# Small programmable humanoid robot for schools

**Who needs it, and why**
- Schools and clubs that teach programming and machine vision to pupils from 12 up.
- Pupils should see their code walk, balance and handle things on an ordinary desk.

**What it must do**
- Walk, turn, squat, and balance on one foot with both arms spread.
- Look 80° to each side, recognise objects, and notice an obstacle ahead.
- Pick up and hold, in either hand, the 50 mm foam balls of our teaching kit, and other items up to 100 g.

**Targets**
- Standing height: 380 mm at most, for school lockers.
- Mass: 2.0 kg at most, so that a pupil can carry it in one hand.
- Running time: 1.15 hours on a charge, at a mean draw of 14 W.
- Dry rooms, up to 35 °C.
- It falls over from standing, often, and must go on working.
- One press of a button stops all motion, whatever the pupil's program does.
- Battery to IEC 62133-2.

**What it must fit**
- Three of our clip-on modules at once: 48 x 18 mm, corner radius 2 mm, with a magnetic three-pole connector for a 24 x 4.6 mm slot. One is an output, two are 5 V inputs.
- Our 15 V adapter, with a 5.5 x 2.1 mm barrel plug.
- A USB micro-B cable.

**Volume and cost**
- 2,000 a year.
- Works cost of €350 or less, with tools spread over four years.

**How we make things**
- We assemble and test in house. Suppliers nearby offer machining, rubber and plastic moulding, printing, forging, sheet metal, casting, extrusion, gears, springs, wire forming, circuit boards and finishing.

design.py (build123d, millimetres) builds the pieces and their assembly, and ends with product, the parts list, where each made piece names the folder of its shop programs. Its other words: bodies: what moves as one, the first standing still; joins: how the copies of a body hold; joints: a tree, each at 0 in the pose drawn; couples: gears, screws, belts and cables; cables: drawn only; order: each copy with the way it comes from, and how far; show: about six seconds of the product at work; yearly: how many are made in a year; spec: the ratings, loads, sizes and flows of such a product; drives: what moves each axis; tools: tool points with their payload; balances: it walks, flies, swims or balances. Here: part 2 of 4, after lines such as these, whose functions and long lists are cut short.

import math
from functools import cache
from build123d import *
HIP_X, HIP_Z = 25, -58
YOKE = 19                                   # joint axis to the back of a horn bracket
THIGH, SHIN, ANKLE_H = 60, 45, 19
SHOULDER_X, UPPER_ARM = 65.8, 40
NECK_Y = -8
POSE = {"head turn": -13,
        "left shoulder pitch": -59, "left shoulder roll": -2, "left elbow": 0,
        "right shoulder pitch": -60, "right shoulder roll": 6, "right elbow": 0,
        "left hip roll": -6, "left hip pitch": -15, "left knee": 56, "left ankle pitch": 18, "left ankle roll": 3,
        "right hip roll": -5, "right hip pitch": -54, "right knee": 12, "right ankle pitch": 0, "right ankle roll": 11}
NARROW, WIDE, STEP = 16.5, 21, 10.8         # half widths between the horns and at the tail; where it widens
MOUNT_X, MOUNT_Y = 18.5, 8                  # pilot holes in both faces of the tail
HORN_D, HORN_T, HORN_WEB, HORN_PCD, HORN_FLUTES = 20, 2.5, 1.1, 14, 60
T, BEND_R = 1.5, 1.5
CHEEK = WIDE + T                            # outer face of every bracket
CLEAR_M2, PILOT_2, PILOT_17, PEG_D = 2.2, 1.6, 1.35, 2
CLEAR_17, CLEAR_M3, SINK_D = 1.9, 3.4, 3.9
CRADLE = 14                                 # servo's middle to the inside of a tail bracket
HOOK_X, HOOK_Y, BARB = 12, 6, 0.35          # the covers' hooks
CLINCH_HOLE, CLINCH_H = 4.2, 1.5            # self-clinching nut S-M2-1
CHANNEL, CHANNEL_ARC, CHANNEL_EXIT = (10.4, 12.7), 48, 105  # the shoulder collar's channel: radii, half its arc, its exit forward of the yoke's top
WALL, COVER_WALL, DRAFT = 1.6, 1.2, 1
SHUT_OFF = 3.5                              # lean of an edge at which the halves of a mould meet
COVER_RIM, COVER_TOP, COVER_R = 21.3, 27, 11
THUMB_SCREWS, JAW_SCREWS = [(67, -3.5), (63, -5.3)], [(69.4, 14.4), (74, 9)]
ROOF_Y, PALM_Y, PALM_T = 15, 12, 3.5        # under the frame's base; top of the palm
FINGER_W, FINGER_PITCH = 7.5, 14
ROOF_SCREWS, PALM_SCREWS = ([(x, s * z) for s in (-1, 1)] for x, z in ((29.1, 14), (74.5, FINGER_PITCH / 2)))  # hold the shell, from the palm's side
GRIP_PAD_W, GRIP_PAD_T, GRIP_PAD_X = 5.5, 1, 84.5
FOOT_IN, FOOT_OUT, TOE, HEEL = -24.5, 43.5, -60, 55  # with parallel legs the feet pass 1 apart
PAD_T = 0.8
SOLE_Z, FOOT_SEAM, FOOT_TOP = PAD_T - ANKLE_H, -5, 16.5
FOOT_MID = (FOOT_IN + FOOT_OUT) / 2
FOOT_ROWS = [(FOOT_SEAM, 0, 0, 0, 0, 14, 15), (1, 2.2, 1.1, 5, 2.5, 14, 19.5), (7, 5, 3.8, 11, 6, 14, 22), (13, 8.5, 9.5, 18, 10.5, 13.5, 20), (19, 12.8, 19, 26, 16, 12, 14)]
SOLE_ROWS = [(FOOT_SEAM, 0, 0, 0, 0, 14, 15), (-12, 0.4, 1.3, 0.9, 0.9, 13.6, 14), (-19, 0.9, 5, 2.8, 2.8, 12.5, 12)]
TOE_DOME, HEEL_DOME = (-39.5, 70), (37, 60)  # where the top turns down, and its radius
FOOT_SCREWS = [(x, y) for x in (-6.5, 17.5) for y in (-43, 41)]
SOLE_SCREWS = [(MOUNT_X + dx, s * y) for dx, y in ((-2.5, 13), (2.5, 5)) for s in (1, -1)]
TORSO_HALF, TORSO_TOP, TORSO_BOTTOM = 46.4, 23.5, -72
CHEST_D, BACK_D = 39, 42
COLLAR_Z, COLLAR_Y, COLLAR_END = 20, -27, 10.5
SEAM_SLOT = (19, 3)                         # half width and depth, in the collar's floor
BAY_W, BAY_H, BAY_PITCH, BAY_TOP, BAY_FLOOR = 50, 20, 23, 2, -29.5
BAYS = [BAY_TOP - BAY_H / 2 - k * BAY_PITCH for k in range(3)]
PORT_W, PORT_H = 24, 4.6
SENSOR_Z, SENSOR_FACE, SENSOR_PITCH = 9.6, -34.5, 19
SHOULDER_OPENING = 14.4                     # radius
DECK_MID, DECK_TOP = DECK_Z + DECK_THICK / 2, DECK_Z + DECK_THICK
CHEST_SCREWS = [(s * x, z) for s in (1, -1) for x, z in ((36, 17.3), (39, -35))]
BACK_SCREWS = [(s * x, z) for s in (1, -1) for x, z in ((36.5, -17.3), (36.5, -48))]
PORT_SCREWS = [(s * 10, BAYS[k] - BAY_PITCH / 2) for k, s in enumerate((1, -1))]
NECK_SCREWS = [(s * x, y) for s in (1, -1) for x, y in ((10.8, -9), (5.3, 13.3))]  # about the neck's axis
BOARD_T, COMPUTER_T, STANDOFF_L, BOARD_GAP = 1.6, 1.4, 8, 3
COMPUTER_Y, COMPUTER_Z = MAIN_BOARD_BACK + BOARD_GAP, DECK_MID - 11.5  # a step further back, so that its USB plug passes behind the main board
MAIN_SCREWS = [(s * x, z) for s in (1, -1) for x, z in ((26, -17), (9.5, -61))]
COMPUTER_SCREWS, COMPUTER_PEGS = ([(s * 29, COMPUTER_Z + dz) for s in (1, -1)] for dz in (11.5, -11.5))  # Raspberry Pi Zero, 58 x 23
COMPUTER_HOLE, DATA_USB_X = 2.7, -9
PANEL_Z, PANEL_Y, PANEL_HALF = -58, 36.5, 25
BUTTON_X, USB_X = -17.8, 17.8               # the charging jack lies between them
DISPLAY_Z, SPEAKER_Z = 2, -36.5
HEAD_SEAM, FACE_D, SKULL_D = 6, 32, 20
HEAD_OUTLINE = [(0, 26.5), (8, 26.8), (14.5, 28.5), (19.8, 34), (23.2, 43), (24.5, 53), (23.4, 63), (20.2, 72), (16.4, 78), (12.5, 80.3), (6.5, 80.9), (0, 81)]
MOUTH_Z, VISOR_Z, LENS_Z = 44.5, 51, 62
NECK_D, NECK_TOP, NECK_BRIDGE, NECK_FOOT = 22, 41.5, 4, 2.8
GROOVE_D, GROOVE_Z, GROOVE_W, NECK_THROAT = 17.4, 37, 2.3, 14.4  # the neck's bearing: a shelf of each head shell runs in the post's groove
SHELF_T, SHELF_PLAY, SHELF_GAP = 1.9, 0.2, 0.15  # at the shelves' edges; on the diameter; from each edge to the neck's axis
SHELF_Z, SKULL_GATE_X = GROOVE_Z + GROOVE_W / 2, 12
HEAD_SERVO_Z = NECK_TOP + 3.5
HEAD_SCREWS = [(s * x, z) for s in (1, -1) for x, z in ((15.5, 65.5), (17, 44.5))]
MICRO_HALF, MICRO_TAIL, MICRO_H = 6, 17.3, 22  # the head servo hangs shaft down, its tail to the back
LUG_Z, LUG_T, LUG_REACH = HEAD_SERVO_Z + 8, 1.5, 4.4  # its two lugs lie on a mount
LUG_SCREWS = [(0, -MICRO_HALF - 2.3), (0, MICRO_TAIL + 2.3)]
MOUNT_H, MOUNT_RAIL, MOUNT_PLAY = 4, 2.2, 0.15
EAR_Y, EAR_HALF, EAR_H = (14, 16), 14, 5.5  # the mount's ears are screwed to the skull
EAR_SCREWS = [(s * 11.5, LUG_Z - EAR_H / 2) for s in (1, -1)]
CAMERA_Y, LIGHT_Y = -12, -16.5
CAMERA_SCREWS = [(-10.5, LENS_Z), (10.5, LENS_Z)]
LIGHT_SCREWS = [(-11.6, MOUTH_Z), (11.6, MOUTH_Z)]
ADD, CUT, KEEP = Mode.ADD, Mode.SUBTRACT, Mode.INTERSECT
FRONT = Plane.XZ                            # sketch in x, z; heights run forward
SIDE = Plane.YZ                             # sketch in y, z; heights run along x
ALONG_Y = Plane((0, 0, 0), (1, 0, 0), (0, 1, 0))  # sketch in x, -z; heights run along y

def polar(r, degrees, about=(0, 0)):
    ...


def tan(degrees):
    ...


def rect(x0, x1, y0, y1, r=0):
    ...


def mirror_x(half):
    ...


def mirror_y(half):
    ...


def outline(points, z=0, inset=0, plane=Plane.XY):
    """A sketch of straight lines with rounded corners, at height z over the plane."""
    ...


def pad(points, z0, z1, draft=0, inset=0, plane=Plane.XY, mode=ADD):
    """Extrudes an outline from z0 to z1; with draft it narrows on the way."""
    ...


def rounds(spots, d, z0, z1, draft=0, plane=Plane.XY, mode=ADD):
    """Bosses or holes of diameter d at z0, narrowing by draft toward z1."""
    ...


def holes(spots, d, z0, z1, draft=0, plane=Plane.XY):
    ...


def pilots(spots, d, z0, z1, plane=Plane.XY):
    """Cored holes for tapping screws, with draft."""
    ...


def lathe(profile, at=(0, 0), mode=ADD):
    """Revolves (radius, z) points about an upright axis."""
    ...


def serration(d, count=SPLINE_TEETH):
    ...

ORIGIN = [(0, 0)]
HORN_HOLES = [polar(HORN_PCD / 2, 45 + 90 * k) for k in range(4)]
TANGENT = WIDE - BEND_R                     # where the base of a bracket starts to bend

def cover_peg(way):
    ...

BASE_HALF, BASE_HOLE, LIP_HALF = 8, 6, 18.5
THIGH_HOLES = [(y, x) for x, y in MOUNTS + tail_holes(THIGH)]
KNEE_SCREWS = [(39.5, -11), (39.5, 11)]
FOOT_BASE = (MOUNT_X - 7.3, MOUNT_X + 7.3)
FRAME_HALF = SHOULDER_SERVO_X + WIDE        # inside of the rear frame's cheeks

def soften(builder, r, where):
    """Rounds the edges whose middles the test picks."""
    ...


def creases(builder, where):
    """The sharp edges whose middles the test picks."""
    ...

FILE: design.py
def cap_body(points, crown, inset=0, rim=COVER_RIM):
    """A cover's outside: drafted skirt, a top that is crowned across, and a rounded edge."""
    with BuildPart() as body:
        pad(points, rim - 2 * bool(inset), COVER_TOP + 1, 1.5, inset - 0.05 * bool(inset))
        add(Solid.make_cylinder(crown - inset, 200, Plane((-100, 0, COVER_TOP - crown), (0, 0, -1), (1, 0, 0))), mode=KEEP)
        fillet(max(body.faces(), key=lambda f: f.center().Z).edges(), max(1.6 - inset, 0.4))
    return body.part


HOOK = [(HOOK_Y - 1, WIDE - 1.4), (HOOK_Y - 0.08, WIDE - 1.4), (HOOK_Y + BARB, WIDE - 0.55), (HOOK_Y + BARB, WIDE - 0.35), (HOOK_Y - 0.01, WIDE), (HOOK_Y - 0.01, CHEEK), (HOOK_Y + BARB, CHEEK)]  # the barb's back slopes 45 degrees, so that the cover pries off
HOOK_HALF, PRY_HALF = 1, HOOK_Y + 1.2


def cover_fixing(way, crown):
    """Three seats on the plate, a chamfered peg that locates it, and two hooks that snap through it."""
    roof = lambda y: COVER_TOP - COVER_WALL / 2 - y ** 2 / (2 * crown)
    rounds(cover_peg(way), 2.8, roof(0), CHEEK, 1.5)
    rounds(cover_peg(way), PEG_D - 0.06, CHEEK, WIDE + 0.5)
    rounds(cover_peg(way), PEG_D - 0.06, WIDE + 0.5, WIDE + 0.1, 45)
    for s in (1, -1):
        rounds([(0, s * HORN_PCD / 2)], 1.8, roof(HORN_PCD / 2), CHEEK, 1.5)
        pad([(s * y, z) for y, z in (*HOOK, (HOOK_Y + BARB + 0.04, roof(HOOK_Y)), (HOOK_Y - 1.06, roof(HOOK_Y)))], way * HOOK_X - HOOK_HALF, way * HOOK_X + HOOK_HALF, plane=SIDE)


HORN_COVER, HORN_CROWN = [(0.1 - YOKE, -COVER_R, 1.8), (COVER_R, -COVER_R, COVER_R), (COVER_R, COVER_R, COVER_R), (0.1 - YOKE, COVER_R, 1.8)], 32


def horn_cover_notch():
    return pad([(-BASE_HALF - 0.5, 15), (BASE_HALF + 0.5, 15), (BASE_HALF + 0.2, CHEEK + 0.1), (-BASE_HALF - 0.2, CHEEK + 0.1)], -YOKE - 30, -YOKE + 3, plane=SIDE, mode=Mode.PRIVATE)


def end_notch(x):
    """A small square notch in the skirt, at that end of a cover."""
    return pad(mirror_x([(2.8, COVER_RIM - 2), (2.5, COVER_TOP - 1.8)]), x - 2.2, x + 2.2, plane=SIDE, mode=Mode.PRIVATE)


def make_horn_cover():
    with BuildPart() as cover:
        add(cap_body(HORN_COVER, HORN_CROWN))
        add(cap_body(HORN_COVER, HORN_CROWN, COVER_WALL), mode=CUT)
        add([horn_cover_notch(), end_notch(-YOKE), end_notch(COVER_R)], mode=CUT)
        cover_fixing(-1, HORN_CROWN)
    return cover.part


SHIN_END = SHIN - MOUNT_X + 4.9
SHIN_COVER, SHIN_CROWN = mirror_y([(-COVER_R, -COVER_R + 0.4, 10.6), (SHIN_END - 10, -12, 40), (SHIN_END, -12, 4)]), 60


def make_shin_cover():
    with BuildPart() as cover:
        add(cap_body(SHIN_COVER, SHIN_CROWN))
        add(cap_body(SHIN_COVER, SHIN_CROWN, COVER_WALL), mode=CUT)
        pad(rect(SHIN_END - 3, SHIN_END + 1, -PRY_HALF, PRY_HALF), COVER_RIM - 1, CHEEK, mode=CUT)  # way for the mould's slide, and for a blade that lifts the cover
        add(end_notch(SHIN_END), mode=CUT)
        cover_fixing(1, SHIN_CROWN)
    return cover.part


# The upper arm's covers: x from the elbow toward the shoulder, y toward the arm's outer side.
ARM_COVER = [(-COVER_R, COVER_R, 10.9), (-COVER_R, -COVER_R, 10.9), (UPPER_ARM - 16.5, -10.6, 4), (UPPER_ARM - 7.6, 11.6, 1.8), (UPPER_ARM - 18, 16, 2), (UPPER_ARM - 23.5, 12, 4)]
ARM_BRIDGE = [(UPPER_ARM - 10.6, 10.9), (UPPER_ARM - 8.9, 10.9), (UPPER_ARM - 8.3, 11.7), (UPPER_ARM - 18, 15.8, 2), (UPPER_ARM - 23, 12.2), (UPPER_ARM - 21.7, 10.9), (UPPER_ARM - 17.7, 13.8, 0.6)]
ARM_CROWN = 300


def arm_cover_notch():
    return pad([(3, -30), (45, -30), (45, 10.85), (22, 10.85), (3, 0)], 10, COVER_TOP - 1.75, 3, mode=Mode.PRIVATE)


def make_arm_cover():
    with BuildPart() as root:
        pad(ARM_BRIDGE, COVER_RIM + 0.6, COVER_TOP, -0.55)
        add(cap_body(ARM_COVER, ARM_CROWN, COVER_WALL / 2), mode=KEEP)
    with BuildPart() as cover:
        add(cap_body(ARM_COVER, ARM_CROWN))
        add(cap_body(ARM_COVER, ARM_CROWN, COVER_WALL), mode=CUT)
        add(arm_cover_notch(), mode=CUT)
        pad(ARM_BRIDGE, COVER_RIM + 0.6, 0.05, 0.55)  # half of the bridge over the servo
        add(root.part)
        for eave in (rect(0, UPPER_ARM - 19.9, 10, 20), rect(UPPER_ARM - 12.8, 45, 10, 20)):  # way for the lead
            pad(eave, 0, 2.4, mode=CUT)
        cover_fixing(1, ARM_CROWN)
    return cover.part


def make_mirrored_arm_cover():
    return mirror(make_arm_cover(), Plane.XZ)


# ---- Knee cover (thigh coordinates)
KNEE_HALF, KNEE_RIM, KNEE_WALL = 24.65, 11, 1.5
KNEE_UPPER = [(8, 11.5, 5), (20, 17.6, 6), (32, 22, 7), (48, 24.6, 7.5), (66, 25.5, 7.5)]  # y, depth in front of the axes, corner
KNEE_TOP, KNEE_END, KNEE_CHIN, STRIPE_Y = 13, THIGH + 2.5, -13.2, THIGH - 10
KNEE_HOLE, KNEE_LENS_BACK = 4.2, -20.3


def knee_body(inset=0):
    def section(y, depth, r, half=KNEE_HALF, flare=0.6):
        back = KNEE_RIM + 4 + inset
        return outline(mirror_y([(back + inset, -half - 4 * tan(flare)), (-depth, -half + (depth + KNEE_RIM) * tan(flare), r)]), y, inset, ALONG_Y)
    with BuildPart() as body:
        loft([section(*row) for row in KNEE_UPPER])
        loft([section(7, 43 - 0.1 * inset, 9, KNEE_HALF + 15.5, 5), section(THIGH + 7, 15.2 - 0.1 * inset, 8, KNEE_HALF - 0.5, 5)], ruled=True, mode=KEEP)
    return body.part


def knee_trim():
    """What the side walls give up to the hip and the shin."""
    return pad([(KNEE_RIM, 0), (KNEE_RIM, THIGH - 14.7, 3), (-6, THIGH - 12.4), (-12.6, THIGH - 11, 5), (KNEE_CHIN, KNEE_END), (KNEE_CHIN, 90), (40, 90), (40, 0)], -60, 60, mode=Mode.PRIVATE)


def knee_ends():
    lean = tan(SHUT_OFF)
    with BuildPart() as ends:
        pad([(-50, KNEE_TOP + (KNEE_RIM + 50) * lean), (20, KNEE_TOP + (KNEE_RIM - 20) * lean), (20, -20), (-50, -20)], -60, 60)
        pad([(-50, KNEE_END - (KNEE_CHIN + 50) * lean), (20, KNEE_END + (20 - KNEE_CHIN) * lean), (20, 90), (-50, 90)], -60, 60)
        pad(mirror_y([(0, -18), (34.7, -15.8, 9)]), -11.2, -50, -SHUT_OFF, plane=SIDE)
    return ends.part


STRIPE = [(STRIPE_Y - 1.4, -12.5, 0.6), (STRIPE_Y + 1.6, -10, 1.5), (STRIPE_Y + 1.6, 10, 1.5), (STRIPE_Y - 1.4, 12.5, 0.6)]


def make_knee_cover():
    with BuildPart() as bosses:
        rounds(KNEE_SCREWS, 4.6, -25, -CRADLE - T, 1, SIDE)
        for s in (1, -1):                   # ribs that rest the side walls on the bracket
            pad(rect(THIGH / 2 - 0.8, THIGH / 2 + 0.8, *sorted((s * (CHEEK - 0.12), s * 26))), -25, KNEE_RIM - 1.5, 0.55, plane=SIDE)
        add(knee_body(KNEE_WALL / 2), mode=KEEP)
    with BuildPart() as cover:
        add(knee_body())
        add(knee_body(KNEE_WALL), mode=CUT)
        add(knee_trim(), mode=CUT)
        add(knee_ends(), mode=CUT)
        add(bosses.part)
        pilots(KNEE_SCREWS, PILOT_2, -CRADLE - T, -21.5, SIDE)
        holes(THIGH_HOLES, KNEE_HOLE, -30, 30)
        pad(STRIPE, -15, -30, plane=SIDE, mode=CUT)
    return cover.part


def make_knee_lens():
    with BuildPart() as lens:
        pad(STRIPE, KNEE_LENS_BACK, -30, inset=0.08, plane=SIDE)
        add(knee_body(), mode=KEEP)
    return lens.part


# ---- Forearm and hand
FOREARM_ROWS = [(-3, 20.2, 16.3), (5, 23, 18.3), (14, 26, 20.4), (24, 26.3, 22.5), (35, 26.3, 24.3), (46, 26.3, 25.7), (57, 26.3, 26.4), (66, 26.3, 24.9), (74, 26.2, 20.2), (81.5, 25, 14.6)]  # x, half width, height
FOREARM_WALL, FOREARM_EDGE = 1.5, -6.5
FOREARM_ENDS = (-1.3, 82.5)                 # the rear end leaves the elbow's lead a way when the arm bends outward


def forearm_body(inset=0):
    sections = []
    for k, (x, half, top) in enumerate(FOREARM_ROWS):
        before, after = FOREARM_ROWS[max(k - 1, 0)], FOREARM_ROWS[min(k + 1, len(FOREARM_ROWS) - 1)]
        flare, slope = (inset * (math.hypot(1, (after[i] - before[i]) / (after[0] - before[0])) - 1) for i in (1, 2))
        side = [(-10 - 2 * inset, flare - half), (top - slope - 0.5, flare - half + (top + 10) * tan(0.8), 5.5)]
        past = inset * ((k == len(FOREARM_ROWS) - 1) - (k == 0)) * 0.3
        sections.append(outline(mirror_y([*side, (top - slope + 0.5, 0, 200)]), x + past, inset, SIDE))
    with BuildPart() as body:
        loft(sections)
        pad(rect(*FOREARM_ENDS, -40, 40), FOREARM_EDGE - 7, 40, SHUT_OFF, plane=ALONG_Y, mode=KEEP)
    return body.part


def forearm_trim():
    return pad([(-40, -40), (-40, 14), (6.6, 14, 9), (17.5, FOREARM_EDGE, 4), (61.5, FOREARM_EDGE, 8), (64.5, 9.6, 4), (120, 3.5), (120, -40)], -70, 70, mode=Mode.PRIVATE)


def make_forearm_shell():
    with BuildPart() as bosses:
        rounds(ROOF_SCREWS, 4.2, ROOF_Y + T, 28, -0.6, ALONG_Y)
        rounds(PALM_SCREWS, 4.2, PALM_Y, 28, -0.6, ALONG_Y)
        add(forearm_body(FOREARM_WALL / 2), mode=KEEP)
    with BuildPart() as shell:
        add(forearm_body())
        add(forearm_body(FOREARM_WALL), mode=CUT)
        add(forearm_trim(), mode=CUT)
        add(bosses.part)
        pilots(ROOF_SCREWS, PILOT_2, ROOF_Y + T, ROOF_Y + T + 5.1, ALONG_Y)
        pilots(PALM_SCREWS, PILOT_2, PALM_Y, PALM_Y + 5.1, ALONG_Y)
    return shell.part


FINGERS_HALF, JAW_CHEEK_T, JAW_PILOT = FINGER_PITCH + FINGER_W / 2, 4.5, 5.6


def make_jaw(fingers, cheek, screws, narrows, root, drilled):
    """Three fingers of that profile from root on, between two cheeks that take the screws."""
    foot, top, gap = min(p[1] for p in fingers) - 1, max(p[1] for p in cheek + fingers) + 1, (FINGER_PITCH - FINGER_W) / 2
    half = WIDE + (screws[1][1] - foot) * tan(0.55)  # as wide as the bracket at the lower screw
    with BuildPart() as cheeks:
        pad(cheek, -WIDE - 1, WIDE + 1)
        pad(rect(50, 100, JAW_CHEEK_T - WIDE, WIDE - JAW_CHEEK_T), foot, top, -0.6, plane=ALONG_Y, mode=CUT)
    with BuildPart() as jaw:
        pad(fingers, -WIDE - 1, WIDE + 1)
        add(cheeks.part)
        pad(mirror_y([(50, -half), (narrows, -half, 3), (narrows + 4.5, -FINGERS_HALF, 3), (115, -FINGERS_HALF)]), foot, top, 0.55, plane=ALONG_Y, mode=KEEP)
        for s in (1, -1):
            pad(rect(root, 120, s * FINGER_PITCH / 2 - gap, s * FINGER_PITCH / 2 + gap, 1.5), foot, top, -0.6, plane=ALONG_Y, mode=CUT)
            if drilled:
                holes(screws, PILOT_2, s * (WIDE + 1), s * (WIDE - JAW_PILOT))
    return jaw.part


PALM_UNDER = [(67.8, PALM_Y), (70.7, PALM_Y - PALM_T), (91.3, PALM_Y - PALM_T, 2), (101.6, -1.2, 1), (104.2, -1.2, 1), (105.9, 1, 1)]
PALM_CHEEK = [(66.4, 13.6), (72.6, 6.3, 1), (76, 6.3, 1), (78.6, 10.5), (71.5, 17.4, 2.5), (66.4, 17.4, 2)]
THUMB_UNDER = [(58.1, -8.6), (67.6, -7.3, 3), (80.6, 1.2, 4), (91.6, 0, 3), (96.1, 2.3, 0.8)]
THUMB_TOP = [(93.8, 4.4, 0.8), (91.1, 3.5, 3), (79.8, 4.7, 4), (66, -4.3, 3), (60.5, -5.1), (58.1, -7.2)]
THUMB_CHEEK = [(59.5, -7.7), (67, -6.6), (74.5, -0.7), (64.9, -0.6, 1.5), (60.2, -4.7)]


def make_fixed_jaw(drilled=True):
    with BuildPart() as jaw:
        add(make_jaw([*PALM_UNDER, (94.2, PALM_Y, 3)], PALM_CHEEK, JAW_SCREWS, 79, 83, drilled))
        holes(PALM_SCREWS, CLEAR_M2, PALM_Y - PALM_T, PALM_Y, plane=ALONG_Y)
    return jaw.part


def finger_pad_outline():
    """Along the inside of an outer finger, round its bend."""
    (x, y, r), tip = PALM_UNDER[2], PALM_UNDER[3]
    slope = math.degrees(math.atan2(tip[1] - y, tip[0] - x))
    end = polar(13.2, slope, (x, y))
    return [(GRIP_PAD_X, y), (x, y, r), end, polar(GRIP_PAD_T, slope - 90, end), (x + GRIP_PAD_T * tan(slope / 2), y - GRIP_PAD_T, r - GRIP_PAD_T), (GRIP_PAD_X, y - GRIP_PAD_T)]


FINGER_PAD = finger_pad_outline()


def make_finger_pad():
    with BuildPart() as rubber:
        pad(FINGER_PAD, -GRIP_PAD_W / 2, GRIP_PAD_W / 2)
    return rubber.part


THUMB_BEVEL, BEVEL_RUNOUT = 1.3, 0.3
THUMB_BACK = [(73, -20), (73, -3.77), *THUMB_UNDER[2:4], (100.6, 4.6), (100.6, -20)]


def thumb_bevels():
    """What the fingers give up along both edges of their backs."""
    with BuildPart() as bevels:
        for middle in (-FINGER_PITCH, 0, FINGER_PITCH):
            for s in (1, -1):
                side = middle + s * FINGER_W / 2
                pad(THUMB_BACK, side - s * (THUMB_BEVEL + BEVEL_RUNOUT), side + s * BEVEL_RUNOUT, -45, BEVEL_RUNOUT)
    return bevels.part


def make_moving_jaw(drilled=True):
    with BuildPart() as jaw:
        add(make_jaw(THUMB_UNDER + THUMB_TOP, THUMB_CHEEK, THUMB_SCREWS, 72.5, 71, drilled))
        add(thumb_bevels(), mode=CUT)
    return jaw.part


# ---- Foot
OPENING, OPENING_DRAFT, SILL, FOOT_BLEND = 25.2, 3, -0.8, 3
OPENING_FLOOR = Plane((0, 0, SILL), (1, 0, tan(3)), (-tan(3), 0, 1))  # lower on the inner side, where the ankle swings further
FOOT_WINDOW = rect(-20.5, 33, -OPENING + 0.5, OPENING - 0.5, 1.5)


def foot_skin(rows, inset):
    """A loft through the rows, moved in square to its sloping walls."""
    sections = []
    for k, (z, *sides, r_in, r_out) in enumerate(rows):
        before, after = rows[max(k - 1, 0)], rows[min(k + 1, len(rows) - 1)]
        inner, outer, toe, heel = (side + inset * math.hypot(1, (after[i] - before[i]) / (after[0] - before[0])) for i, side in enumerate(sides, 1))
        x0, x1, y0, y1 = FOOT_IN + inner, FOOT_OUT - outer, TOE + toe, HEEL - heel
        sections.append(outline([(x0, y0, r_in - inset), (x1, y0, r_out - inset), (x1, y1, r_out - inset), (x0, y1, r_in - inset)], z))
    return loft(sections, mode=Mode.PRIVATE)


def foot_opening(grow=0):
    """The well between toe cap and heel cap, in which the ankle swings."""
    with BuildPart() as opening:
        pad(rect(-60, 80, -OPENING, OPENING), -grow, 40, -OPENING_DRAFT, -grow, OPENING_FLOOR)
        fillet(opening.faces().sort_by(Axis.Z)[0].edges(), 0.4 + grow)
    return opening.part


@cache
def foot_body(inset=0):
    (toe, toe_r), (heel, heel_r), fall = TOE_DOME, HEEL_DOME, 45
    with BuildPart() as body:
        add(foot_skin(FOOT_ROWS, inset))
        pad([(toe - fall, FOOT_TOP - fall), (heel + fall, FOOT_TOP - fall), (heel, FOOT_TOP, heel_r), (toe, FOOT_TOP, toe_r)], -50, 60, inset=inset, plane=SIDE, mode=KEEP)
        fillet(creases(body, lambda p: p.Z > FOOT_SEAM + 2), FOOT_BLEND - inset)
        add(foot_opening(inset), mode=CUT)
    return body.part


def make_left_foot_shell():
    with BuildPart() as bosses:
        rounds(FOOT_SCREWS, 4.2, FOOT_SEAM, FOOT_TOP, -0.6)
        add(foot_body(WALL / 2), mode=KEEP)
    with BuildPart() as shell:
        add(foot_body())
        add(foot_body(WALL), mode=CUT)
        pad(FOOT_WINDOW, 1, -WALL - 1, plane=OPENING_FLOOR, mode=CUT)
        add(bosses.part)
        pilots(FOOT_SCREWS, PILOT_2, FOOT_SEAM, FOOT_SEAM + 10)
    return shell.part


def make_right_foot_shell():
    return mirror(make_left_foot_shell(), Plane.YZ)


TOE_STRIP, TOE_FLOOR = [(FOOT_MID - 26, SOLE_Z - 6), (FOOT_MID + 26, SOLE_Z - 6), (FOOT_MID + 25, SOLE_Z + 7.4, 7), (FOOT_MID - 25, SOLE_Z + 7.4, 7)], TOE + 5.6
SOLE_EDGE = 2
TOE_WALL = Plane((0, TOE_FLOOR, 0), (1, 0, 0), (0, -1, -tan(3)))  # leans in toward the floor


def toe_recess(grow=0):
    return pad([(x, z + 0.4, *r) for x, z, *r in TOE_STRIP], -grow, 20, inset=-grow, plane=TOE_WALL, mode=Mode.PRIVATE)


@cache
def sole_body(inset=0, recess=True):
    with BuildPart() as body:
        add(foot_skin(SOLE_ROWS, inset))
        pad(rect(-60, 80, -80, 80), SOLE_Z + inset, 0, mode=KEEP)
        fillet(body.faces().sort_by(Axis.Z)[0].edges(), max(SOLE_EDGE - inset, WALL / 2))
        if recess:
            add(toe_recess(inset), mode=CUT)
    return body.part


def sole_wells():
    with BuildPart() as wells:
        rounds(FOOT_SCREWS, 4.4, FOOT_SEAM - 1.5, SOLE_Z - 1, -1)
        rounds(SOLE_SCREWS, 4.5, SOLE_Z, SOLE_Z + 1.15, 45)
    return wells.part


def make_left_sole():
    with BuildPart() as sole:
        add(sole_body())
        add(sole_body(WALL + 0.1), mode=CUT)
        rounds(FOOT_SCREWS, 6.8, FOOT_SEAM, SOLE_Z + 1, -1)
        for y in (-29, 29):                 # ribs across the floor
            pad(rect(FOOT_IN + 1.6, FOOT_OUT - 3.7, y - 0.5, y + 0.5), SOLE_Z + 1.5, SOLE_Z + 4.4)
        pad(rect(*FOOT_BASE, -TANGENT, TANGENT, 2), SOLE_Z + 1, -CRADLE - T)  # seat of the foot bracket
        pad(rect(FOOT_IN - 1, FOOT_IN + 3, -3, 3), FOOT_SEAM - 0.6, FOOT_SEAM, mode=CUT)  # room for the stub of the shell's gate
        add(sole_wells(), mode=CUT)
        holes(FOOT_SCREWS + SOLE_SCREWS, CLEAR_M2, SOLE_Z, FOOT_SEAM)
    return sole.part


def make_right_sole():
    return mirror(make_left_sole(), Plane.YZ)


def make_toe_strip():
    with BuildPart() as strip:
        add(sole_body(recess=False))
        add(toe_recess(-0.03), mode=KEEP)
    return strip.part


def make_mirrored_toe_strip():
    return mirror(make_toe_strip(), Plane.YZ)


PAD_HALF = [(20, TOE + 8, 4), (20, TOE + 15, 4), (28, TOE + 23, 6), (28, HEEL - 7, 7)]  # behind the toe it covers the sole's whole flat
SOLE_PAD = [(FOOT_MID + x, *rest) for x, *rest in mirror_x(PAD_HALF)]
SOLE_GATE, GATE_HOLE = (FOOT_MID, -23), 5   # the pad leaves the sole's gate free


def make_sole_pad():
    with BuildPart() as sheet:
        pad(SOLE_PAD, 0, PAD_T)
        holes([SOLE_GATE], GATE_HOLE, 0, PAD_T)
    return sheet.part


# ================================================================ Torso
def ease(u, start, end, power=2):
    return max((u - start) / (end - start), 0) ** power


def torso_skin(way, depth, narrowing, inset):
    """A loft from the seam forward (way 1) or backward; narrowing(u) gives how far shoulders, waist, top and bottom have come in, u from the seam."""
    sections = []
    for k in range(13):
        u = depth * k / 12
        shoulder, waist, top, bottom = (v + u * tan(DRAFT) for v in narrowing(u))
        half = [(TORSO_HALF - 0.8 - waist, TORSO_BOTTOM + bottom, 19 - waist / 2), (TORSO_HALF - shoulder, TORSO_TOP - top, 3)]
        sections.append(outline(mirror_x(half), way * u * (1 - inset / depth), inset, FRONT))
    return loft(sections, mode=Mode.PRIVATE)


COLLAR = mirror_x([(22.6, COLLAR_Z, 1.5), (27.5, TORSO_TOP + 8)])


@cache
def chest_body(inset=0):
    with BuildPart() as sensor:
        pad(rect(-14.9, 14.9, SENSOR_Z - 7, SENSOR_Z + 7, 2.2), 22, -SENSOR_FACE - inset, 1.5, inset * 0.75 - 0.3, FRONT)
        if not inset:
            soften(sensor, 0.7, lambda p: p.Y < SENSOR_FACE + 0.01)
    with BuildPart() as body:
        add(torso_skin(1, CHEST_D, lambda u: (3 * ease(u, 18, CHEST_D), 9.5 * ease(u, 18, CHEST_D), 0, 30 * ease(u, 19, CHEST_D, 2.7)), inset))
        pad([(10, 60), (-23.5, 60), (-29.3, 26), (-37.4, -14, 250), (-38.3, -90), (10, -90)], -60, 60, inset=inset * 1.05, plane=SIDE, mode=KEEP)
        if not inset:
            soften(body, 2, lambda p: p.Y < -29 and p.Z > TORSO_TOP - 1)
        pad(COLLAR, -1, 45, -DRAFT, -inset, FRONT, CUT)
        pad(mirror_x([(19, 5.5, 1.5), (23.6, COLLAR_Z + 3)]), -COLLAR_Y - inset, 45, -3, -inset, FRONT, CUT)
        add(sensor.part)
        for low, high in [(BAYS[2], BAYS[0])] if inset else zip(BAYS, BAYS):
            pad(rect(-BAY_W / 2, BAY_W / 2, low - BAY_H / 2, high + BAY_H / 2, 2), -BAY_FLOOR - inset, 45, -1.5, 0.25 - inset, FRONT, CUT)
        if not inset:
            fillet(creases(body, lambda p: p.Y < BAY_FLOOR - 1.5 and abs(p.X) < BAY_W / 2 + 0.5 and BAYS[2] - BAY_H / 2 - 0.5 < p.Z < BAY_TOP + 0.5), 0.7)
            fillet(creases(body, lambda p: p.Z > COLLAR_Z - 0.1 and p.Y < -1 and abs(p.X) < 27), 1.2)
    return body.part


def limb_openings():
    with BuildPart() as openings:
        for s in (1, -1):
            rounds(ORIGIN, 2 * SHOULDER_OPENING, s * 40, s * 90, plane=SIDE)
            for depth in (26.6, -25):
                pad([(s * 7.5, -110), (s * 90, -110), (s * 90, -54.5), (s * 7.5, -54.5)], 0, depth, 3, plane=FRONT)
    return openings.part


def neck_opening():
    r = NECK_D / 2 + 0.35
    return pad([(-r, NECK_Y - r, r - 0.1), (r, NECK_Y - r, r - 0.1), (r + 0.7, NECK_Y + r + 0.7, r - 0.1), (-r - 0.7, NECK_Y + r + 0.7, r - 0.1)], 15, 60, mode=Mode.PRIVATE)


def chest_neck_notch():
    r = NECK_D / 2 + 0.35
    half, depth = SEAM_SLOT
    return pad(mirror_x([(r, NECK_Y - r, r - 0.5), (r + 0.8, -depth), (half - 0.2, -depth, 1), (half + 0.3, 5)]), 16.5, 60, mode=Mode.PRIVATE)


def port(z):
    return rect(-PORT_W / 2, PORT_W / 2, z - PORT_H / 2, z + PORT_H / 2, 1.2)


def sensor_window(s):
    return rect(s * SENSOR_PITCH / 2 - 3.6, s * SENSOR_PITCH / 2 + 3.6, SENSOR_Z - 4.7, SENSOR_Z + 4.7, 0.4)


def make_chest_shell():
    with BuildPart() as bosses:
        rounds(CHEST_SCREWS, 4.3, CHEEK, 38, -0.6, FRONT)
        add(chest_body(WALL / 2), mode=KEEP)
    with BuildPart() as shell:
        add(chest_body())
        add(chest_body(WALL), mode=CUT)
        pad(rect(-20.5, 20.5, BAY_TOP + 1, BAY_TOP + 2.1), -BAY_FLOOR - WALL, -SENSOR_FACE - WALL + 0.1, -1, plane=FRONT)  # one wall between the top bay and the sensor
        add(bosses.part)
        holes(CHEST_SCREWS, PILOT_2, CHEEK, CHEEK + 6.5, plane=FRONT)
        holes(PORT_SCREWS, PILOT_17, 27, 33.5, plane=FRONT)
        for z in BAYS:
            pad(port(z), 26, 31, plane=FRONT, mode=CUT)
        for s in (1, -1):
            pad(sensor_window(s), 31, 36, plane=FRONT, mode=CUT)
        add(limb_openings(), mode=CUT)
        add(chest_neck_notch(), mode=CUT)
    return shell.part


@cache
def back_body(inset=0):
    with BuildPart() as body:
        add(torso_skin(-1, BACK_D, lambda u: (4 * ease(u, 28, BACK_D), 4 * ease(u, 28, BACK_D), 9 * ease(u, 31, BACK_D), 5 * ease(u, 28, BACK_D)), inset))
        pad(COLLAR, 1, -60, -DRAFT, -inset, FRONT, CUT)
        pad(rect(-PANEL_HALF, PANEL_HALF, TORSO_BOTTOM - 10, PANEL_Z + 7, 4), inset - PANEL_Y, -50, -3, -inset, FRONT, CUT)
        for y, r in ((BACK_D, 1.5 * WALL - inset), (PANEL_Y, WALL / 2 + inset)):  # mouth and floor of the panel's recess
            soften(body, r, lambda p: abs(p.Y + inset - y) < 0.01 and abs(p.X) < PANEL_HALF + 3 and PANEL_Z - 8 < p.Z < PANEL_Z + 10)
    return body.part


BACK_SEAT = CHEEK + CLINCH_H


def back_wells():
    with BuildPart() as wells:
        rounds(BACK_SCREWS, 4.5, -BACK_SEAT - 1.5, -BACK_D - 2, -0.7, FRONT)
    return wells.part


GRILLE = [(0, SPEAKER_Z), *(polar(r, 360 * k / n, (0, SPEAKER_Z)) for r, n in ((3.6, 6), (7.2, 12)) for k in range(n))]
DISPLAY = rect(-12.5, 12.5, DISPLAY_Z - 4, DISPLAY_Z + 4, 0.8)
FENCE_X, FENCE_Y = 33, 34.5                 # two ribs keep the slack of the display's and the speaker's leads from the bosses


def collar_wall():
    """Closes the collar behind the neck. Beyond it the top stays hollowed, so that the core draws"""
    return pad(rect(-26, 26, COLLAR_END, COLLAR_END + WALL), COLLAR_Z - 1, TORSO_TOP - (COLLAR_END + WALL) * tan(DRAFT) - 0.05, DRAFT, mode=Mode.PRIVATE)


def make_back_shell():
    inside = WALL - BACK_D
    with BuildPart() as collar:
        add(collar_wall())
        pad(COLLAR, 1, -60, -DRAFT, -WALL / 2, FRONT, KEEP)
    with BuildPart() as bosses:
        rounds(BACK_SCREWS, 6.9, -BACK_SEAT, -BACK_D, -0.7, FRONT)
        for z in (-23, -44):
            pad(rect(FENCE_X - 11, FENCE_X + 11, z - 0.6, z + 0.6, 0.5), -FENCE_Y, -BACK_D, -0.55, plane=FRONT)
        rounds([(0, SPEAKER_Z)], 22.4, inside + 2.5, -BACK_D, plane=FRONT)
        holes([(0, SPEAKER_Z)], 20.1, inside + 2.5, -BACK_D, plane=FRONT)
        add(back_body(WALL / 2), mode=KEEP)
    with BuildPart() as shell:
        add(back_body())
        add(back_body(WALL), mode=CUT)
        add([bosses.part, collar.part])
        add(back_wells(), mode=CUT)
        holes(BACK_SCREWS, CLEAR_M2, -BACK_SEAT, -BACK_SEAT - 2, plane=FRONT)
        holes(GRILLE, 1.8, inside + 1, -BACK_D, plane=FRONT)
        pad(DISPLAY, inside + 1, -BACK_D, plane=FRONT, mode=CUT)
        holes([(0, PANEL_Z)], 11.5, 3 - PANEL_Y, -PANEL_Y, plane=FRONT)  # passes the grip of a 5.5 x 2.1 plug
        holes([(BUTTON_X, PANEL_Z)], 8.5, 3 - PANEL_Y, -PANEL_Y, plane=FRONT)
        pad(rect(USB_X - 4.5, USB_X + 4.5, PANEL_Z - 5.6, PANEL_Z + 5.6, 1.2), 3 - PANEL_Y, -PANEL_Y, plane=FRONT, mode=CUT)  # USB micro-B plug, overmould 10.6 x 8.5
        add(limb_openings(), mode=CUT)
        add(neck_opening(), mode=CUT)
    return shell.part


SPACER_T = SHOULDER_X - YOKE - FRAME_HALF


def make_shoulder_spacer():
    with BuildPart() as spacer:
        rounds(ORIGIN, HORN_D - 1, 0, SPACER_T, 1)
        holes(ORIGIN, 6, 0, SPACER_T, -1)
        holes(HORN_HOLES, CLEAR_M2, 0, SPACER_T)
    return spacer.part


def sector(r0, r1, a0, a1, z0, z1, mode=ADD):
    """Part of a ring, between two angles."""
    revolve(outline(rect(r0, r1, z0, z1), plane=Plane((0, 0, 0), polar(1, a0), polar(1, a0 - 90))), Axis.Z, a1 - a0, mode=mode)


COLLAR_ENDS, COLLAR_FLOOR, EXIT_ARC = (0.2, SPACER_T - 0.1), 1.1, 13

def make_lead_collar():
    inner, outer = CHANNEL
    with BuildPart() as collar:             # turns with the yoke, and carries the arm's lead round to the front, where nothing stands
        rounds(ORIGIN, 2 * inner, *COLLAR_ENDS)
        sector(inner - 0.5, outer + 1, -CHANNEL_ARC - 5, CHANNEL_ARC + 5, *COLLAR_ENDS)
        holes(ORIGIN, HORN_D - 1, 0, SPACER_T, 1)
        sector(inner, outer, -CHANNEL_ARC, CHANNEL_ARC, COLLAR_FLOOR, SPACER_T, CUT)
        for s in (1, -1):                   # an exit for either shoulder, slit so that the lead is laid in from the side
            middle = s * (CHANNEL_ARC - EXIT_ARC)
            sector(inner, outer, middle - EXIT_ARC, middle + EXIT_ARC, 0, SPACER_T, CUT)
            sector(inner, outer + 2, middle - 2.3, middle + 2.3, 0, SPACER_T, CUT)
            sector(inner + 1, outer + 2, *sorted((middle - s * (EXIT_ARC + 2), s * (CHANNEL_ARC + 10))), SPACER_T / 2, SPACER_T, CUT)  # way in, over the bracket's bend
    return collar.part


# ================================================================ Neck and head
MICRO_SPLINE, MICRO_SPLINE_L = 4.8, 3.2     # 20 teeth


NECK_FLANGE = mirror_x([(14.4, -12.4, 3), (14.4, -2, 8), (8.6, 16.8, 3)])
NECK_BORE, NECK_SHOULDER = NECK_D + 0.2 - 2 * 1.9, GROOVE_Z - 1.5


def make_neck_post():
    hub, foot, under = HEAD_SERVO_Z - 0.4, DECK_TOP + NECK_FOOT, NECK_TOP - NECK_BRIDGE
    with BuildPart() as ways:               # for the leads and their plugs, on both sides of the bridge
        rounds(ORIGIN, NECK_THROAT + 0.1, under, NECK_TOP, 0.6)
        pad(rect(-15, 15, -3.6, 3.6), NECK_TOP, under, 0.6, mode=CUT)
    with BuildPart() as post:
        rounds(ORIGIN, NECK_D + 0.2, DECK_TOP, NECK_TOP, DRAFT)
        pad(NECK_FLANGE, DECK_TOP, foot, DRAFT)
        rounds(ORIGIN, NECK_D + 1, GROOVE_Z, GROOVE_Z + GROOVE_W, mode=CUT)
        rounds(ORIGIN, GROOVE_D, GROOVE_Z, GROOVE_Z + GROOVE_W)
        lathe([(0, DECK_TOP), (NECK_BORE / 2, DECK_TOP), (NECK_BORE / 2 - 0.3, NECK_SHOULDER - 2), (NECK_THROAT / 2 + 0.08, NECK_SHOULDER), (NECK_THROAT / 2 + 0.05, under), (0, under)], mode=CUT)
        add(ways.part, mode=CUT)
        rounds(ORIGIN, 7.1, NECK_TOP - 0.5, hub, 1)
        pad(serration(MICRO_SPLINE - 0.02, 20), HEAD_SERVO_Z - MICRO_SPLINE_L, hub, mode=CUT)
        holes(ORIGIN, CLEAR_M2, DECK_TOP, hub)
        holes(NECK_SCREWS, CLEAR_M2, DECK_TOP, foot)
        holes(NECK_SCREWS, SINK_D - 0.1, foot, foot - 0.8, 45)
    return post.part


def neck_shelf(edge, way):
    """Half of the neck's bearing: a shelf from its edge at y = edge forward (way 1) or backward, notched for the post's groove."""
    with BuildPart() as shelf:
        pad(rect(-28, 28, SHELF_Z - SHELF_T / 2, SHELF_Z + SHELF_T / 2), -edge, way * 30, -0.55, plane=FRONT)
        holes(ORIGIN, GROOVE_D + SHELF_PLAY, GROOVE_Z - 1, NECK_TOP)
    return shelf.part


def head_skin(way, depth, pole, fullness, inset):
    """Half of the head: the seam's outline shrinks toward a small flat at height pole."""
    sections, (low, high) = [], (HEAD_OUTLINE[0][1], HEAD_OUTLINE[-1][1])
    wide = max(x for x, z in HEAD_OUTLINE)
    for k in range(12):
        angle = math.radians(7.8 * k)
        reach = math.sin(angle)
        size = (1 - reach ** fullness) ** (1 / fullness) * (1 - 0.035 * reach) if k < 11 else 0.05
        reach = reach if k < 11 else 1
        points = [(x * size * (1 - inset / wide), pole + (z - pole) * size * (1 - inset / (high - pole if z > pole else pole - low))) for x, z in mirror_x(HEAD_OUTLINE)]
        plane = FRONT.offset(way * reach * (depth - inset) - HEAD_SEAM)
        sections.append(Face(Wire([Edge.make_spline([plane.from_local_coords(p) for p in points], periodic=True)])))
    return loft(sections, mode=Mode.PRIVATE)


@cache
def face_body(inset=0):
    return head_skin(1, FACE_D, MOUTH_Z + 4, 2.5, inset)


@cache
def skull_body(inset=0):
    return head_skin(-1, SKULL_D, 51, 2.1, inset)


FACE_WALL, VISOR_T, MOUTH_BACK = 2.2, 1.2, 23
VISOR = mirror_x([(15.4, VISOR_Z, 13), (15.9, 70, 60), (14, 90)])
MOUTH = mirror_x([(9.9, MOUTH_Z - 1.5, 0.6), (7.6, MOUTH_Z + 1.5, 1.5)])


def visor_prism(inset=0):
    return pad(VISOR, -HEAD_SEAM - 1, 35, -0.6, inset, FRONT, Mode.PRIVATE)


def chin_opening():
    return pad(mirror_x([(13, 10), (12.6, 37, 7)]), -HEAD_SEAM - 1, 40, SHUT_OFF, plane=FRONT, mode=Mode.PRIVATE)


def make_face_shell():
    with BuildPart() as recess:
        add(visor_prism())
        add(face_body(VISOR_T), mode=CUT)
    with BuildPart() as bosses:
        rounds(HEAD_SCREWS, 4.1, -HEAD_SEAM, 25, -0.55, FRONT)
        add(neck_shelf(-SHELF_GAP, 1))
        rounds(CAMERA_SCREWS, 3.5, -CAMERA_Y, 28, -0.6, FRONT)
        rounds(LIGHT_SCREWS, 3.5, -LIGHT_Y, 28, -0.6, FRONT)
        add(face_body(FACE_WALL - 0.5), mode=KEEP)
    with BuildPart() as shell:
        add(face_body())
        add(face_body(FACE_WALL), mode=CUT)
        add(recess.part, mode=CUT)
        add(bosses.part)
        pilots(HEAD_SCREWS, PILOT_2, -HEAD_SEAM, 9 - HEAD_SEAM, FRONT)
        pilots(CAMERA_SCREWS, PILOT_17, -CAMERA_Y, 4.6 - CAMERA_Y, FRONT)
        pilots(LIGHT_SCREWS, PILOT_17, -LIGHT_Y, 4.6 - LIGHT_Y, FRONT)
        pad(rect(-8, 8, LENS_Z - 9.8, LENS_Z + 7.5, 7), 13, 35, -1, plane=FRONT, mode=CUT)
        pad(MOUTH, 20, 30, plane=FRONT, mode=CUT)
        pad(rect(SKULL_GATE_X - 1.8, SKULL_GATE_X + 1.8, SHELF_Z - 2, SHELF_Z + 2), 0, 1, plane=FRONT, mode=CUT)  # room for the stub of the skull's gate
        add(chin_opening(), mode=CUT)
    return shell.part


LENS_Y = -20


def lens_funnel(grow=0):
    with BuildPart() as funnel:
        with BuildSketch(FRONT.offset(-LENS_Y - grow)) as throat:
            with Locations((0, LENS_Z)):
                Ellipse(4.1 + grow, 4.2 + grow)
        with BuildSketch(FRONT.offset(7 - LENS_Y)) as mouth:
            with Locations((0, LENS_Z + 0.5)):
                Ellipse(9 + grow, 11.5 + grow)
        loft(ruled=True)
    return funnel.part


def make_visor():
    with BuildPart() as hollow:
        add(face_body(VISOR_T - 0.04))
        add(lens_funnel(1.1), mode=CUT)
    with BuildPart() as visor:
        add(face_body())
        add(visor_prism(0.05), mode=KEEP)
        add(hollow.part, mode=CUT)
        add(lens_funnel(), mode=CUT)
        holes([(0, LENS_Z)], 7.4, 15, 22, plane=FRONT)
    return visor.part


def make_mouth_lens():
    with BuildPart() as lens:
        pad(MOUTH, MOUTH_BACK, 30, inset=0.08, plane=FRONT)
        add(face_body(), mode=KEEP)
    return lens.part


def skull_wells():
    with BuildPart() as wells:
        rounds(HEAD_SCREWS, 4.2, -HEAD_SEAM - 1.5, -HEAD_SEAM - SKULL_D, -0.7, FRONT)
    return wells.part


def skull_neck_notch():
    return Solid.make_cylinder(12.3, 25.2, Plane.XY.offset(10))


def make_skull_shell():
    with BuildPart() as tongue:             # the shelf reaches past the seam, to the neck's axis
        add(neck_shelf(SHELF_GAP, -1))
        pad(rect(-15, 15, GROOVE_Z - 2, NECK_TOP), -HEAD_SEAM, 0, 1, plane=FRONT, mode=KEEP)
    with BuildPart() as bosses:
        rounds(HEAD_SCREWS, 6.4, -HEAD_SEAM, -HEAD_SEAM - SKULL_D, -0.7, FRONT)
        add(neck_shelf(SHELF_GAP, -1))
        rounds(EAR_SCREWS, 4.2, -EAR_Y[1], -HEAD_SEAM - SKULL_D, -0.6, FRONT)
        add(skull_body(WALL / 2), mode=KEEP)
    with BuildPart() as shell:
        add(skull_body())
        add(skull_body(WALL), mode=CUT)
        add([bosses.part, tongue.part])
        add(skull_wells(), mode=CUT)
        holes(HEAD_SCREWS, CLEAR_M2, -HEAD_SEAM, -HEAD_SEAM - 2, plane=FRONT)
        pilots(EAR_SCREWS, PILOT_2, -EAR_Y[1], -EAR_Y[1] - 4.4, FRONT)
        add(skull_neck_notch(), mode=CUT)
    return shell.part


def make_head_servo_mount(drilled=True):
    inner, front, rear = MICRO_HALF + MOUNT_PLAY, -MICRO_HALF - LUG_REACH, MICRO_TAIL + LUG_REACH
    with BuildPart() as mount:
        pad(mirror_x([(3.5, front, 2), (inner + MOUNT_RAIL, -inner - 1, 2), (inner + MOUNT_RAIL, MICRO_TAIL + 1, 2), (3.5, rear, 2)]), LUG_Z, LUG_Z - MOUNT_H, 0.55)
        pad(rect(-EAR_HALF, EAR_HALF, *EAR_Y), LUG_Z, LUG_Z - EAR_H, 0.55)
        pad(rect(-inner, inner, -inner, MICRO_TAIL + MOUNT_PLAY, 1), LUG_Z, LUG_Z - EAR_H - 1, -0.55, mode=CUT)
        pilots(LUG_SCREWS, PILOT_17, LUG_Z, LUG_Z - MOUNT_H)
        if drilled:
            holes(EAR_SCREWS, CLEAR_M2, -EAR_Y[0], -EAR_Y[1], plane=FRONT)
    return mount.part


# ================================================================ Boards (seen from their parts) and bought units
def from_behind(spots):
    return [(-x, z) for x, z in spots]


MAIN_BOARD = mirror_x([(31, -65.2, 3), (31, -43, 1.5), (40, -43, 2), (40, -22, 2), (31, -22, 1.5), (31, -15.5, 3), (32.5, -13.5, 3), (32.5, -6.7, 3), (25.5, -6.7, 3), (25.5, -13, 1.5)])  # two ears carry the computer
JACK_SLOT = mirror_x([(4.1, PANEL_Z - 4.1, 4.05), (4.1, PANEL_Z + 9.3, 1.2)])  # the charging jack sits in its foot, and the ports' lead passes over it
PORT_BOARD = rect(-14, 14, BAYS[2] - 3.5, BAYS[0] + 5, 2)
LIGHT_BOARD = rect(-14.2, 14.2, MOUTH_Z - 3.5, MOUTH_Z + 3.5, 2.5)
SMALL_BOARD_T = 1.0


def make_board(points, screws, d, thickness):
    with BuildPart() as board:
        pad(points, 0, thickness)
        holes(screws, d, 0, thickness)
    return board.part


def make_main_board():
    with BuildPart() as board:
        add(make_board(MAIN_BOARD, MAIN_SCREWS, CLEAR_M2, BOARD_T))
        holes(COMPUTER_PEGS, COMPUTER_HOLE, 0, BOARD_T)
        pad(JACK_SLOT, 0, BOARD_T, mode=CUT)
    return board.part


def make_port_board():
    return make_board(PORT_BOARD, from_behind(PORT_SCREWS), CLEAR_17, SMALL_BOARD_T)


def make_light_board():
    return make_board(LIGHT_BOARD, LIGHT_SCREWS, CLEAR_17, SMALL_BOARD_T)


COMPUTER_BACK, COMPUTER_FOOT = COMPUTER_Y + COMPUTER_T, COMPUTER_Z - 15
USB_Y, USB_PLUG = COMPUTER_BACK + 1.3, (10.6, 6.5, 8)  # the sockets' middle; the angled plug's overmould


def micro_b(play=0):
    """Section of a USB micro-B plug, 6.85 x 1.8."""
    half = mirror_x([(2.7 + play, -0.9 - play), (3.425 + play, -0.2), (3.425 + play, 0.9 + play)])
    return [(DATA_USB_X + x, USB_Y - y) for x, y in half]


def make_vision_computer():
    with BuildPart() as computer:
        pad(rect(-32.5, 32.5, COMPUTER_FOOT, COMPUTER_Z + 15, 3), -COMPUTER_Y, -COMPUTER_BACK, plane=FRONT)
        holes(COMPUTER_SCREWS + COMPUTER_PEGS, COMPUTER_HOLE, -COMPUTER_Y, -COMPUTER_BACK, plane=FRONT)
        for x0, x1, z0, z1, high in ((-6, 6, -6, 6, 1.2), (14, 26, -5, 7, 1.4), (14, 25, -15, -8, 3.2), (DATA_USB_X - 4, DATA_USB_X + 4, -15, -10, 2.6), (-25, -17, -15, -10, 2.6), (-32.5, -28.5, -8, 8, 1.2)):
            pad(rect(x0, x1, COMPUTER_Z + z0, COMPUTER_Z + z1), -COMPUTER_BACK, -COMPUTER_BACK - high, plane=FRONT)  # processor, card, video, two USB, ribbon socket
        pad(micro_b(), COMPUTER_FOOT, COMPUTER_FOOT + 4, mode=CUT)
    return computer.part


USB_PLUG_TOP = COMPUTER_FOOT - 1.4


def make_camera_plug():
    wide, thick, long = USB_PLUG
    with BuildPart() as plug:
        pad(micro_b(0.01), USB_PLUG_TOP, COMPUTER_FOOT + 4)
        pad(rect(DATA_USB_X - wide / 2, DATA_USB_X + wide / 2, USB_Y - thick / 2, USB_Y + thick / 2, 1.5), USB_PLUG_TOP, USB_PLUG_TOP - long)
        rounds([(USB_Y, USB_PLUG_TOP - long + 3)], 4, DATA_USB_X - wide / 2 + 1, DATA_USB_X - wide / 2 - 4, 6, SIDE)
    return plug.part


def make_display():
    inside = WALL - BACK_D
    with BuildPart() as display:
        pad(rect(-19, 19, DISPLAY_Z - 6, DISPLAY_Z + 6, 0.5), inside, inside + 3, plane=FRONT)
        pad(DISPLAY, inside, inside - 1.2, inset=0.15, plane=FRONT)
    return display.part


def make_speaker():
    with BuildPart() as speaker:
        lathe([(0, 0.8), (8.6, 0.3), (8.6, 0), (10, 0), (10, 2.4), (5.5, 2.8), (5.5, 4), (0, 4)])
    return speaker.part


def make_charging_jack():
    with BuildPart() as jack:               # M8 x 1 barrel
        lathe([(0, -13), (3.25, -13), (3.25, -8), (4, -8), (4, 0), (5, 0), (5, 2), (2.9, 2), (2.9, -7), (1, -7), (1, 1), (0, 1)])
    return jack.part


def make_jack_nut():
    with BuildPart() as nut:
        pad([polar(7.5, 60 * k + 30) for k in range(6)], 0, 4)
        holes(ORIGIN, 8, 0, 4)
    return nut.part


def make_power_button():
    with BuildPart() as button:
        pad(rect(-3.1, 3.1, -3.1, 3.1, 0.4), 0, 3.6)
        rounds(ORIGIN, 3.4, 3.6, 4.6)
        rounds(ORIGIN, 7.6, 4.6, 8)
        fillet(button.edges().sort_by(Axis.Z)[-1], 0.8)
    return button.part


BATTERY = (40, 19.5, -30.4, -13.4)          # half length, half width, foot, top: 53 cm3 for 16.3 Wh, 307 Wh/l
BATTERY_PAD, FOAM_T = rect(-32, 32, BATTERY[2] + 1, BATTERY[3] - 1, 2), 2  # squeezed to 1.5
BATTERY_LINER, LINER_T = rect(-36.5, 36.5, 2 - BATTERY[1], BATTERY[1] - 2, 1), 1  # between the pack and the hip servos
XT30_HALF, XT30_H, XT30_ENDS, TAPE = 5.1, 5.2, (-7, 13), 0.5  # the pair lies along x, on a pad of foam tape; plus is at its square side, toward +y
XT30 = [(XT30_HALF, TAPE), (XT30_HALF, TAPE + XT30_H), (1.5 - XT30_HALF, TAPE + XT30_H), (-XT30_HALF, TAPE + XT30_H - 1.5), (-XT30_HALF, TAPE + 1.5), (1.5 - XT30_HALF, TAPE)]


def make_battery_socket():
    with BuildPart() as socket:
        pad(XT30, 0, XT30_ENDS[1], plane=SIDE)
        pad(rect(0, XT30_ENDS[1] - 2, 1.5 - XT30_HALF, XT30_HALF), 0, TAPE)
        pad(XT30, 0, 5.5, inset=0.6, plane=SIDE, mode=CUT)
    return socket.part


def make_battery_plug():
    with BuildPart() as plug:
        pad(XT30, 0, XT30_ENDS[0], plane=SIDE)
        pad(XT30, 0, 5.4, inset=0.59, plane=SIDE)
    return plug.part


def make_battery():
    length, width, foot, top = BATTERY
    with BuildPart() as battery:
        pad(rect(-width, width, foot, top, 2), -length, length, plane=SIDE)
    return battery.part


def make_battery_pad():
    with BuildPart() as foam:
        pad(BATTERY_PAD, 0, FOAM_T)
    return foam.part


def make_battery_liner():
    with BuildPart() as foam:
        pad(BATTERY_LINER, 0, LINER_T)
    return foam.part


SOCKET_MOUTH, PLUG_END, PLUG_LEVEL = 4.2, 7.2, 1.1  # the plug's grip stands out of the servo's side


def plug_section(play=0):
    """Molex Pico-Lock 2.0, three poles, with its key."""
    return mirror_x([(3.9 + play, 0.3 - play), (3.9 + play, 1.2 + play), (3.2 + play, 1.2 + play), (3.2 + play, 1.7 + play)])


def make_bus_socket():
    with BuildPart() as socket:
        pad(rect(-5, 5, -SOCKET_MOUTH, 2.6), 0, 2)
        pad(plug_section(), -0.5, SOCKET_MOUTH, plane=FRONT, mode=CUT)
        for x in (-2, 0, 2):
            pad(rect(x - 0.3, x + 0.3, 2.6, 3.5), 0, 0.3)
    return socket.part


def make_bus_plug():
    with BuildPart() as plug:
        pad(plug_section(0.01), -0.5, PLUG_END, plane=FRONT)
        pad(rect(-4.3, 4.3, 0.25, 2), PLUG_END - 2, PLUG_END, plane=FRONT)
    return plug.part


def make_port_connector():
    with BuildPart() as connector:          # two magnets and three contacts
        pad(port(0), 0, WALL + 0.3, inset=0.08)
        holes([(x, 0) for x in (-2.5, 0, 2.5)], 1.5, WALL + 0.15, WALL + 1)
        holes([(-8, 0), (8, 0)], 3, WALL + 0.2, WALL + 1)
    return connector.part


def make_distance_sensor():
    face = -SENSOR_FACE - WALL
    with BuildPart() as sensor:
        pad(rect(-13.5, 13.5, SENSOR_Z - 5.2, SENSOR_Z + 5.2, 1), face, face - 7, plane=FRONT)
        for s in (1, -1):
            pad(sensor_window(s), face, face + WALL - 0.1, inset=0.1, plane=FRONT)
    return sensor.part


def make_camera():
    with BuildPart() as camera:
        pad(rect(-12.5, 12.5, LENS_Z - 14.5, LENS_Z + 8.5, 3), -CAMERA_Y, -CAMERA_Y - 1, plane=FRONT)
        holes(CAMERA_SCREWS, 2, -CAMERA_Y, -CAMERA_Y - 1, plane=FRONT)
        pad(rect(-4.3, 4.3, LENS_Z - 4.3, LENS_Z + 4.3, 0.5), -CAMERA_Y, 3.5 - CAMERA_Y, plane=FRONT)
        rounds([(0, LENS_Z)], 7.1, -CAMERA_Y, 0.6 - LENS_Y, plane=FRONT)
        fillet(camera.edges().sort_by(Axis.Y)[0], 0.6)
    return camera.part


def make_head_servo():
    with BuildPart() as servo:
        rounds(ORIGIN, 2 * MICRO_HALF - 0.4, HEAD_SERVO_Z, HEAD_SERVO_Z + 4)
        pad(rect(-MICRO_HALF, MICRO_HALF, -MICRO_HALF, MICRO_TAIL, 1), HEAD_SERVO_Z + 4, HEAD_SERVO_Z + MICRO_H)
        pad(rect(1 - MICRO_HALF, MICRO_HALF - 1, -MICRO_HALF - LUG_REACH, MICRO_TAIL + LUG_REACH, 1), LUG_Z, LUG_Z + LUG_T)
        holes(LUG_SCREWS, 2, LUG_Z, LUG_Z + LUG_T)
        holes(ORIGIN, 4.06, HEAD_SERVO_Z, HEAD_SERVO_Z + 8)
    return servo.part


def make_head_servo_shaft():
    foot = HEAD_SERVO_Z - MICRO_SPLINE_L
    with BuildPart() as shaft:
        pad(serration(MICRO_SPLINE, 20), foot, HEAD_SERVO_Z - 0.1)
        rounds(ORIGIN, 4, HEAD_SERVO_Z - 0.1, HEAD_SERVO_Z + 7.9)
        holes(ORIGIN, 2, foot, foot + 5)
    return shaft.part


# ================================================================ Links and their pose
X, Y, Z = Vector(1, 0, 0), Vector(0, 1, 0), Vector(0, 0, 1)
SIDES = (("left", 1), ("right", -1))
AXES = {"head turn": ("torso", "head", (0, NECK_Y, 0), Z, (-90, 90))}  # on, moves, place, axis, range from standing with level arms
for side, s in SIDES:
    inward = lambda low, high: (low, high) if s > 0 else (-high, -low)
    AXES |= {f"{side} shoulder pitch": ("torso", f"{side} yoke", (s * SHOULDER_X, 0, 0), X, (-135, 45)),
             f"{side} shoulder roll": (f"{side} yoke", f"{side} upper arm", (0, 0, 0), Y, inward(-70, 100)),
             f"{side} elbow": (f"{side} upper arm", f"{side} forearm", (s * UPPER_ARM, 0, 0), Y, inward(-45, 105)),
             f"{side} hip roll": ("torso", f"{side} hip", (s * HIP_X, 0, HIP_Z), Y, inward(-60, 12)),
             f"{side} hip pitch": (f"{side} hip", f"{side} thigh", (0, 0, -2 * YOKE), X, (-90, 90)),
             f"{side} knee": (f"{side} thigh", f"{side} shin", (0, 0, -THIGH), X, (-20, 105)),
             f"{side} ankle pitch": (f"{side} shin", f"{side} ankle", (0, 0, -SHIN), X, (-90, 90)),
             f"{side} ankle roll": (f"{side} ankle", f"{side} foot", (0, 0, -2 * YOKE), Y, inward(-14, 55))}
LINK = {"torso": Location()}
for name, (on, moves, at, axis, _) in AXES.items():
    LINK[moves] = LINK[on] * Pos(at) * Rot(*axis * POSE[name])
LINK = {name: Pos(0, 0, ANKLE_H) * LINK["right foot"].inverse() * place for name, place in LINK.items()}

places, bodies, joins, joints, couples, drives, tools, order = {}, {"torso": []}, [], [], [], [], [], []
servos, sockets, cases, holders = {}, {}, {}, {}
FLIP = Rot(180, 0, 0)


def seat(x, z, at=(0, 0, 0)):
    return Plane(at, x, z).location


def point(place, *at):
    return [round(v, 3) for v in (place * Pos(*at)).position]


def way(place, direction=Z):
    return [round(v, 6) for v in (place * Pos(direction)).position - place.position]


def new(piece, body, place):
    """Lists one more copy of a piece, and gives its name."""
    places.setdefault(piece, []).append(place)
    bodies.setdefault(body, []).append(f"{piece}-{len(places[piece])}")
    return bodies[body][-1]


def bring(steps, names, direction, travel):
    steps.append({"put": names, "from": direction, "travel": travel} if steps else {"put": names})


def fit(steps, piece, body, place, direction=Z, travel=30, on=None, join="press"):
    """A new copy that comes in from the direction (in its own coordinates), joined to another if one is named."""
    name = new(piece, body, place)
    bring(steps, [name], way(place, direction), travel)
    if on:
        joins.append([name, on, join])
    return name


def screw(steps, piece, body, place, spots, level, travel=15):
    bring(steps, [new(piece, body, place * Pos(x, y, level)) for x, y in spots], way(place), travel)


def with_nuts(name, piece, body, place, face, spots, level):
    """A bracket with self-clinching nuts pressed into that face; gives the group and the bracket."""
    steps = []
    bracket = fit(steps, piece, body, place)
    for x, y in spots:
        fit(steps, "Clinch nut", body, face * Pos(x, y, level), travel=30, on=bracket)
    return group(name, steps), bracket


def add_socket(steps, name, body, place, board):
    sockets[name] = (fit(steps, "Bus socket", body, place, travel=8, on=board, join="solder"), body, place)


def plug_in(steps, *names, beyond=None, lift=4.9):
    """Plugs go straight in; beyond is the way, in the torso's coordinates, by which they reach a hidden socket."""
    for socket, body, place in (sockets[name] for name in names):
        plug = fit(steps, "Bus plug", body, place, -Y, 7, socket)
        if beyond:
            steps[-1] = {"put": [plug], "path": [way(place, -lift * Y), way(LINK["torso"], beyond)]}
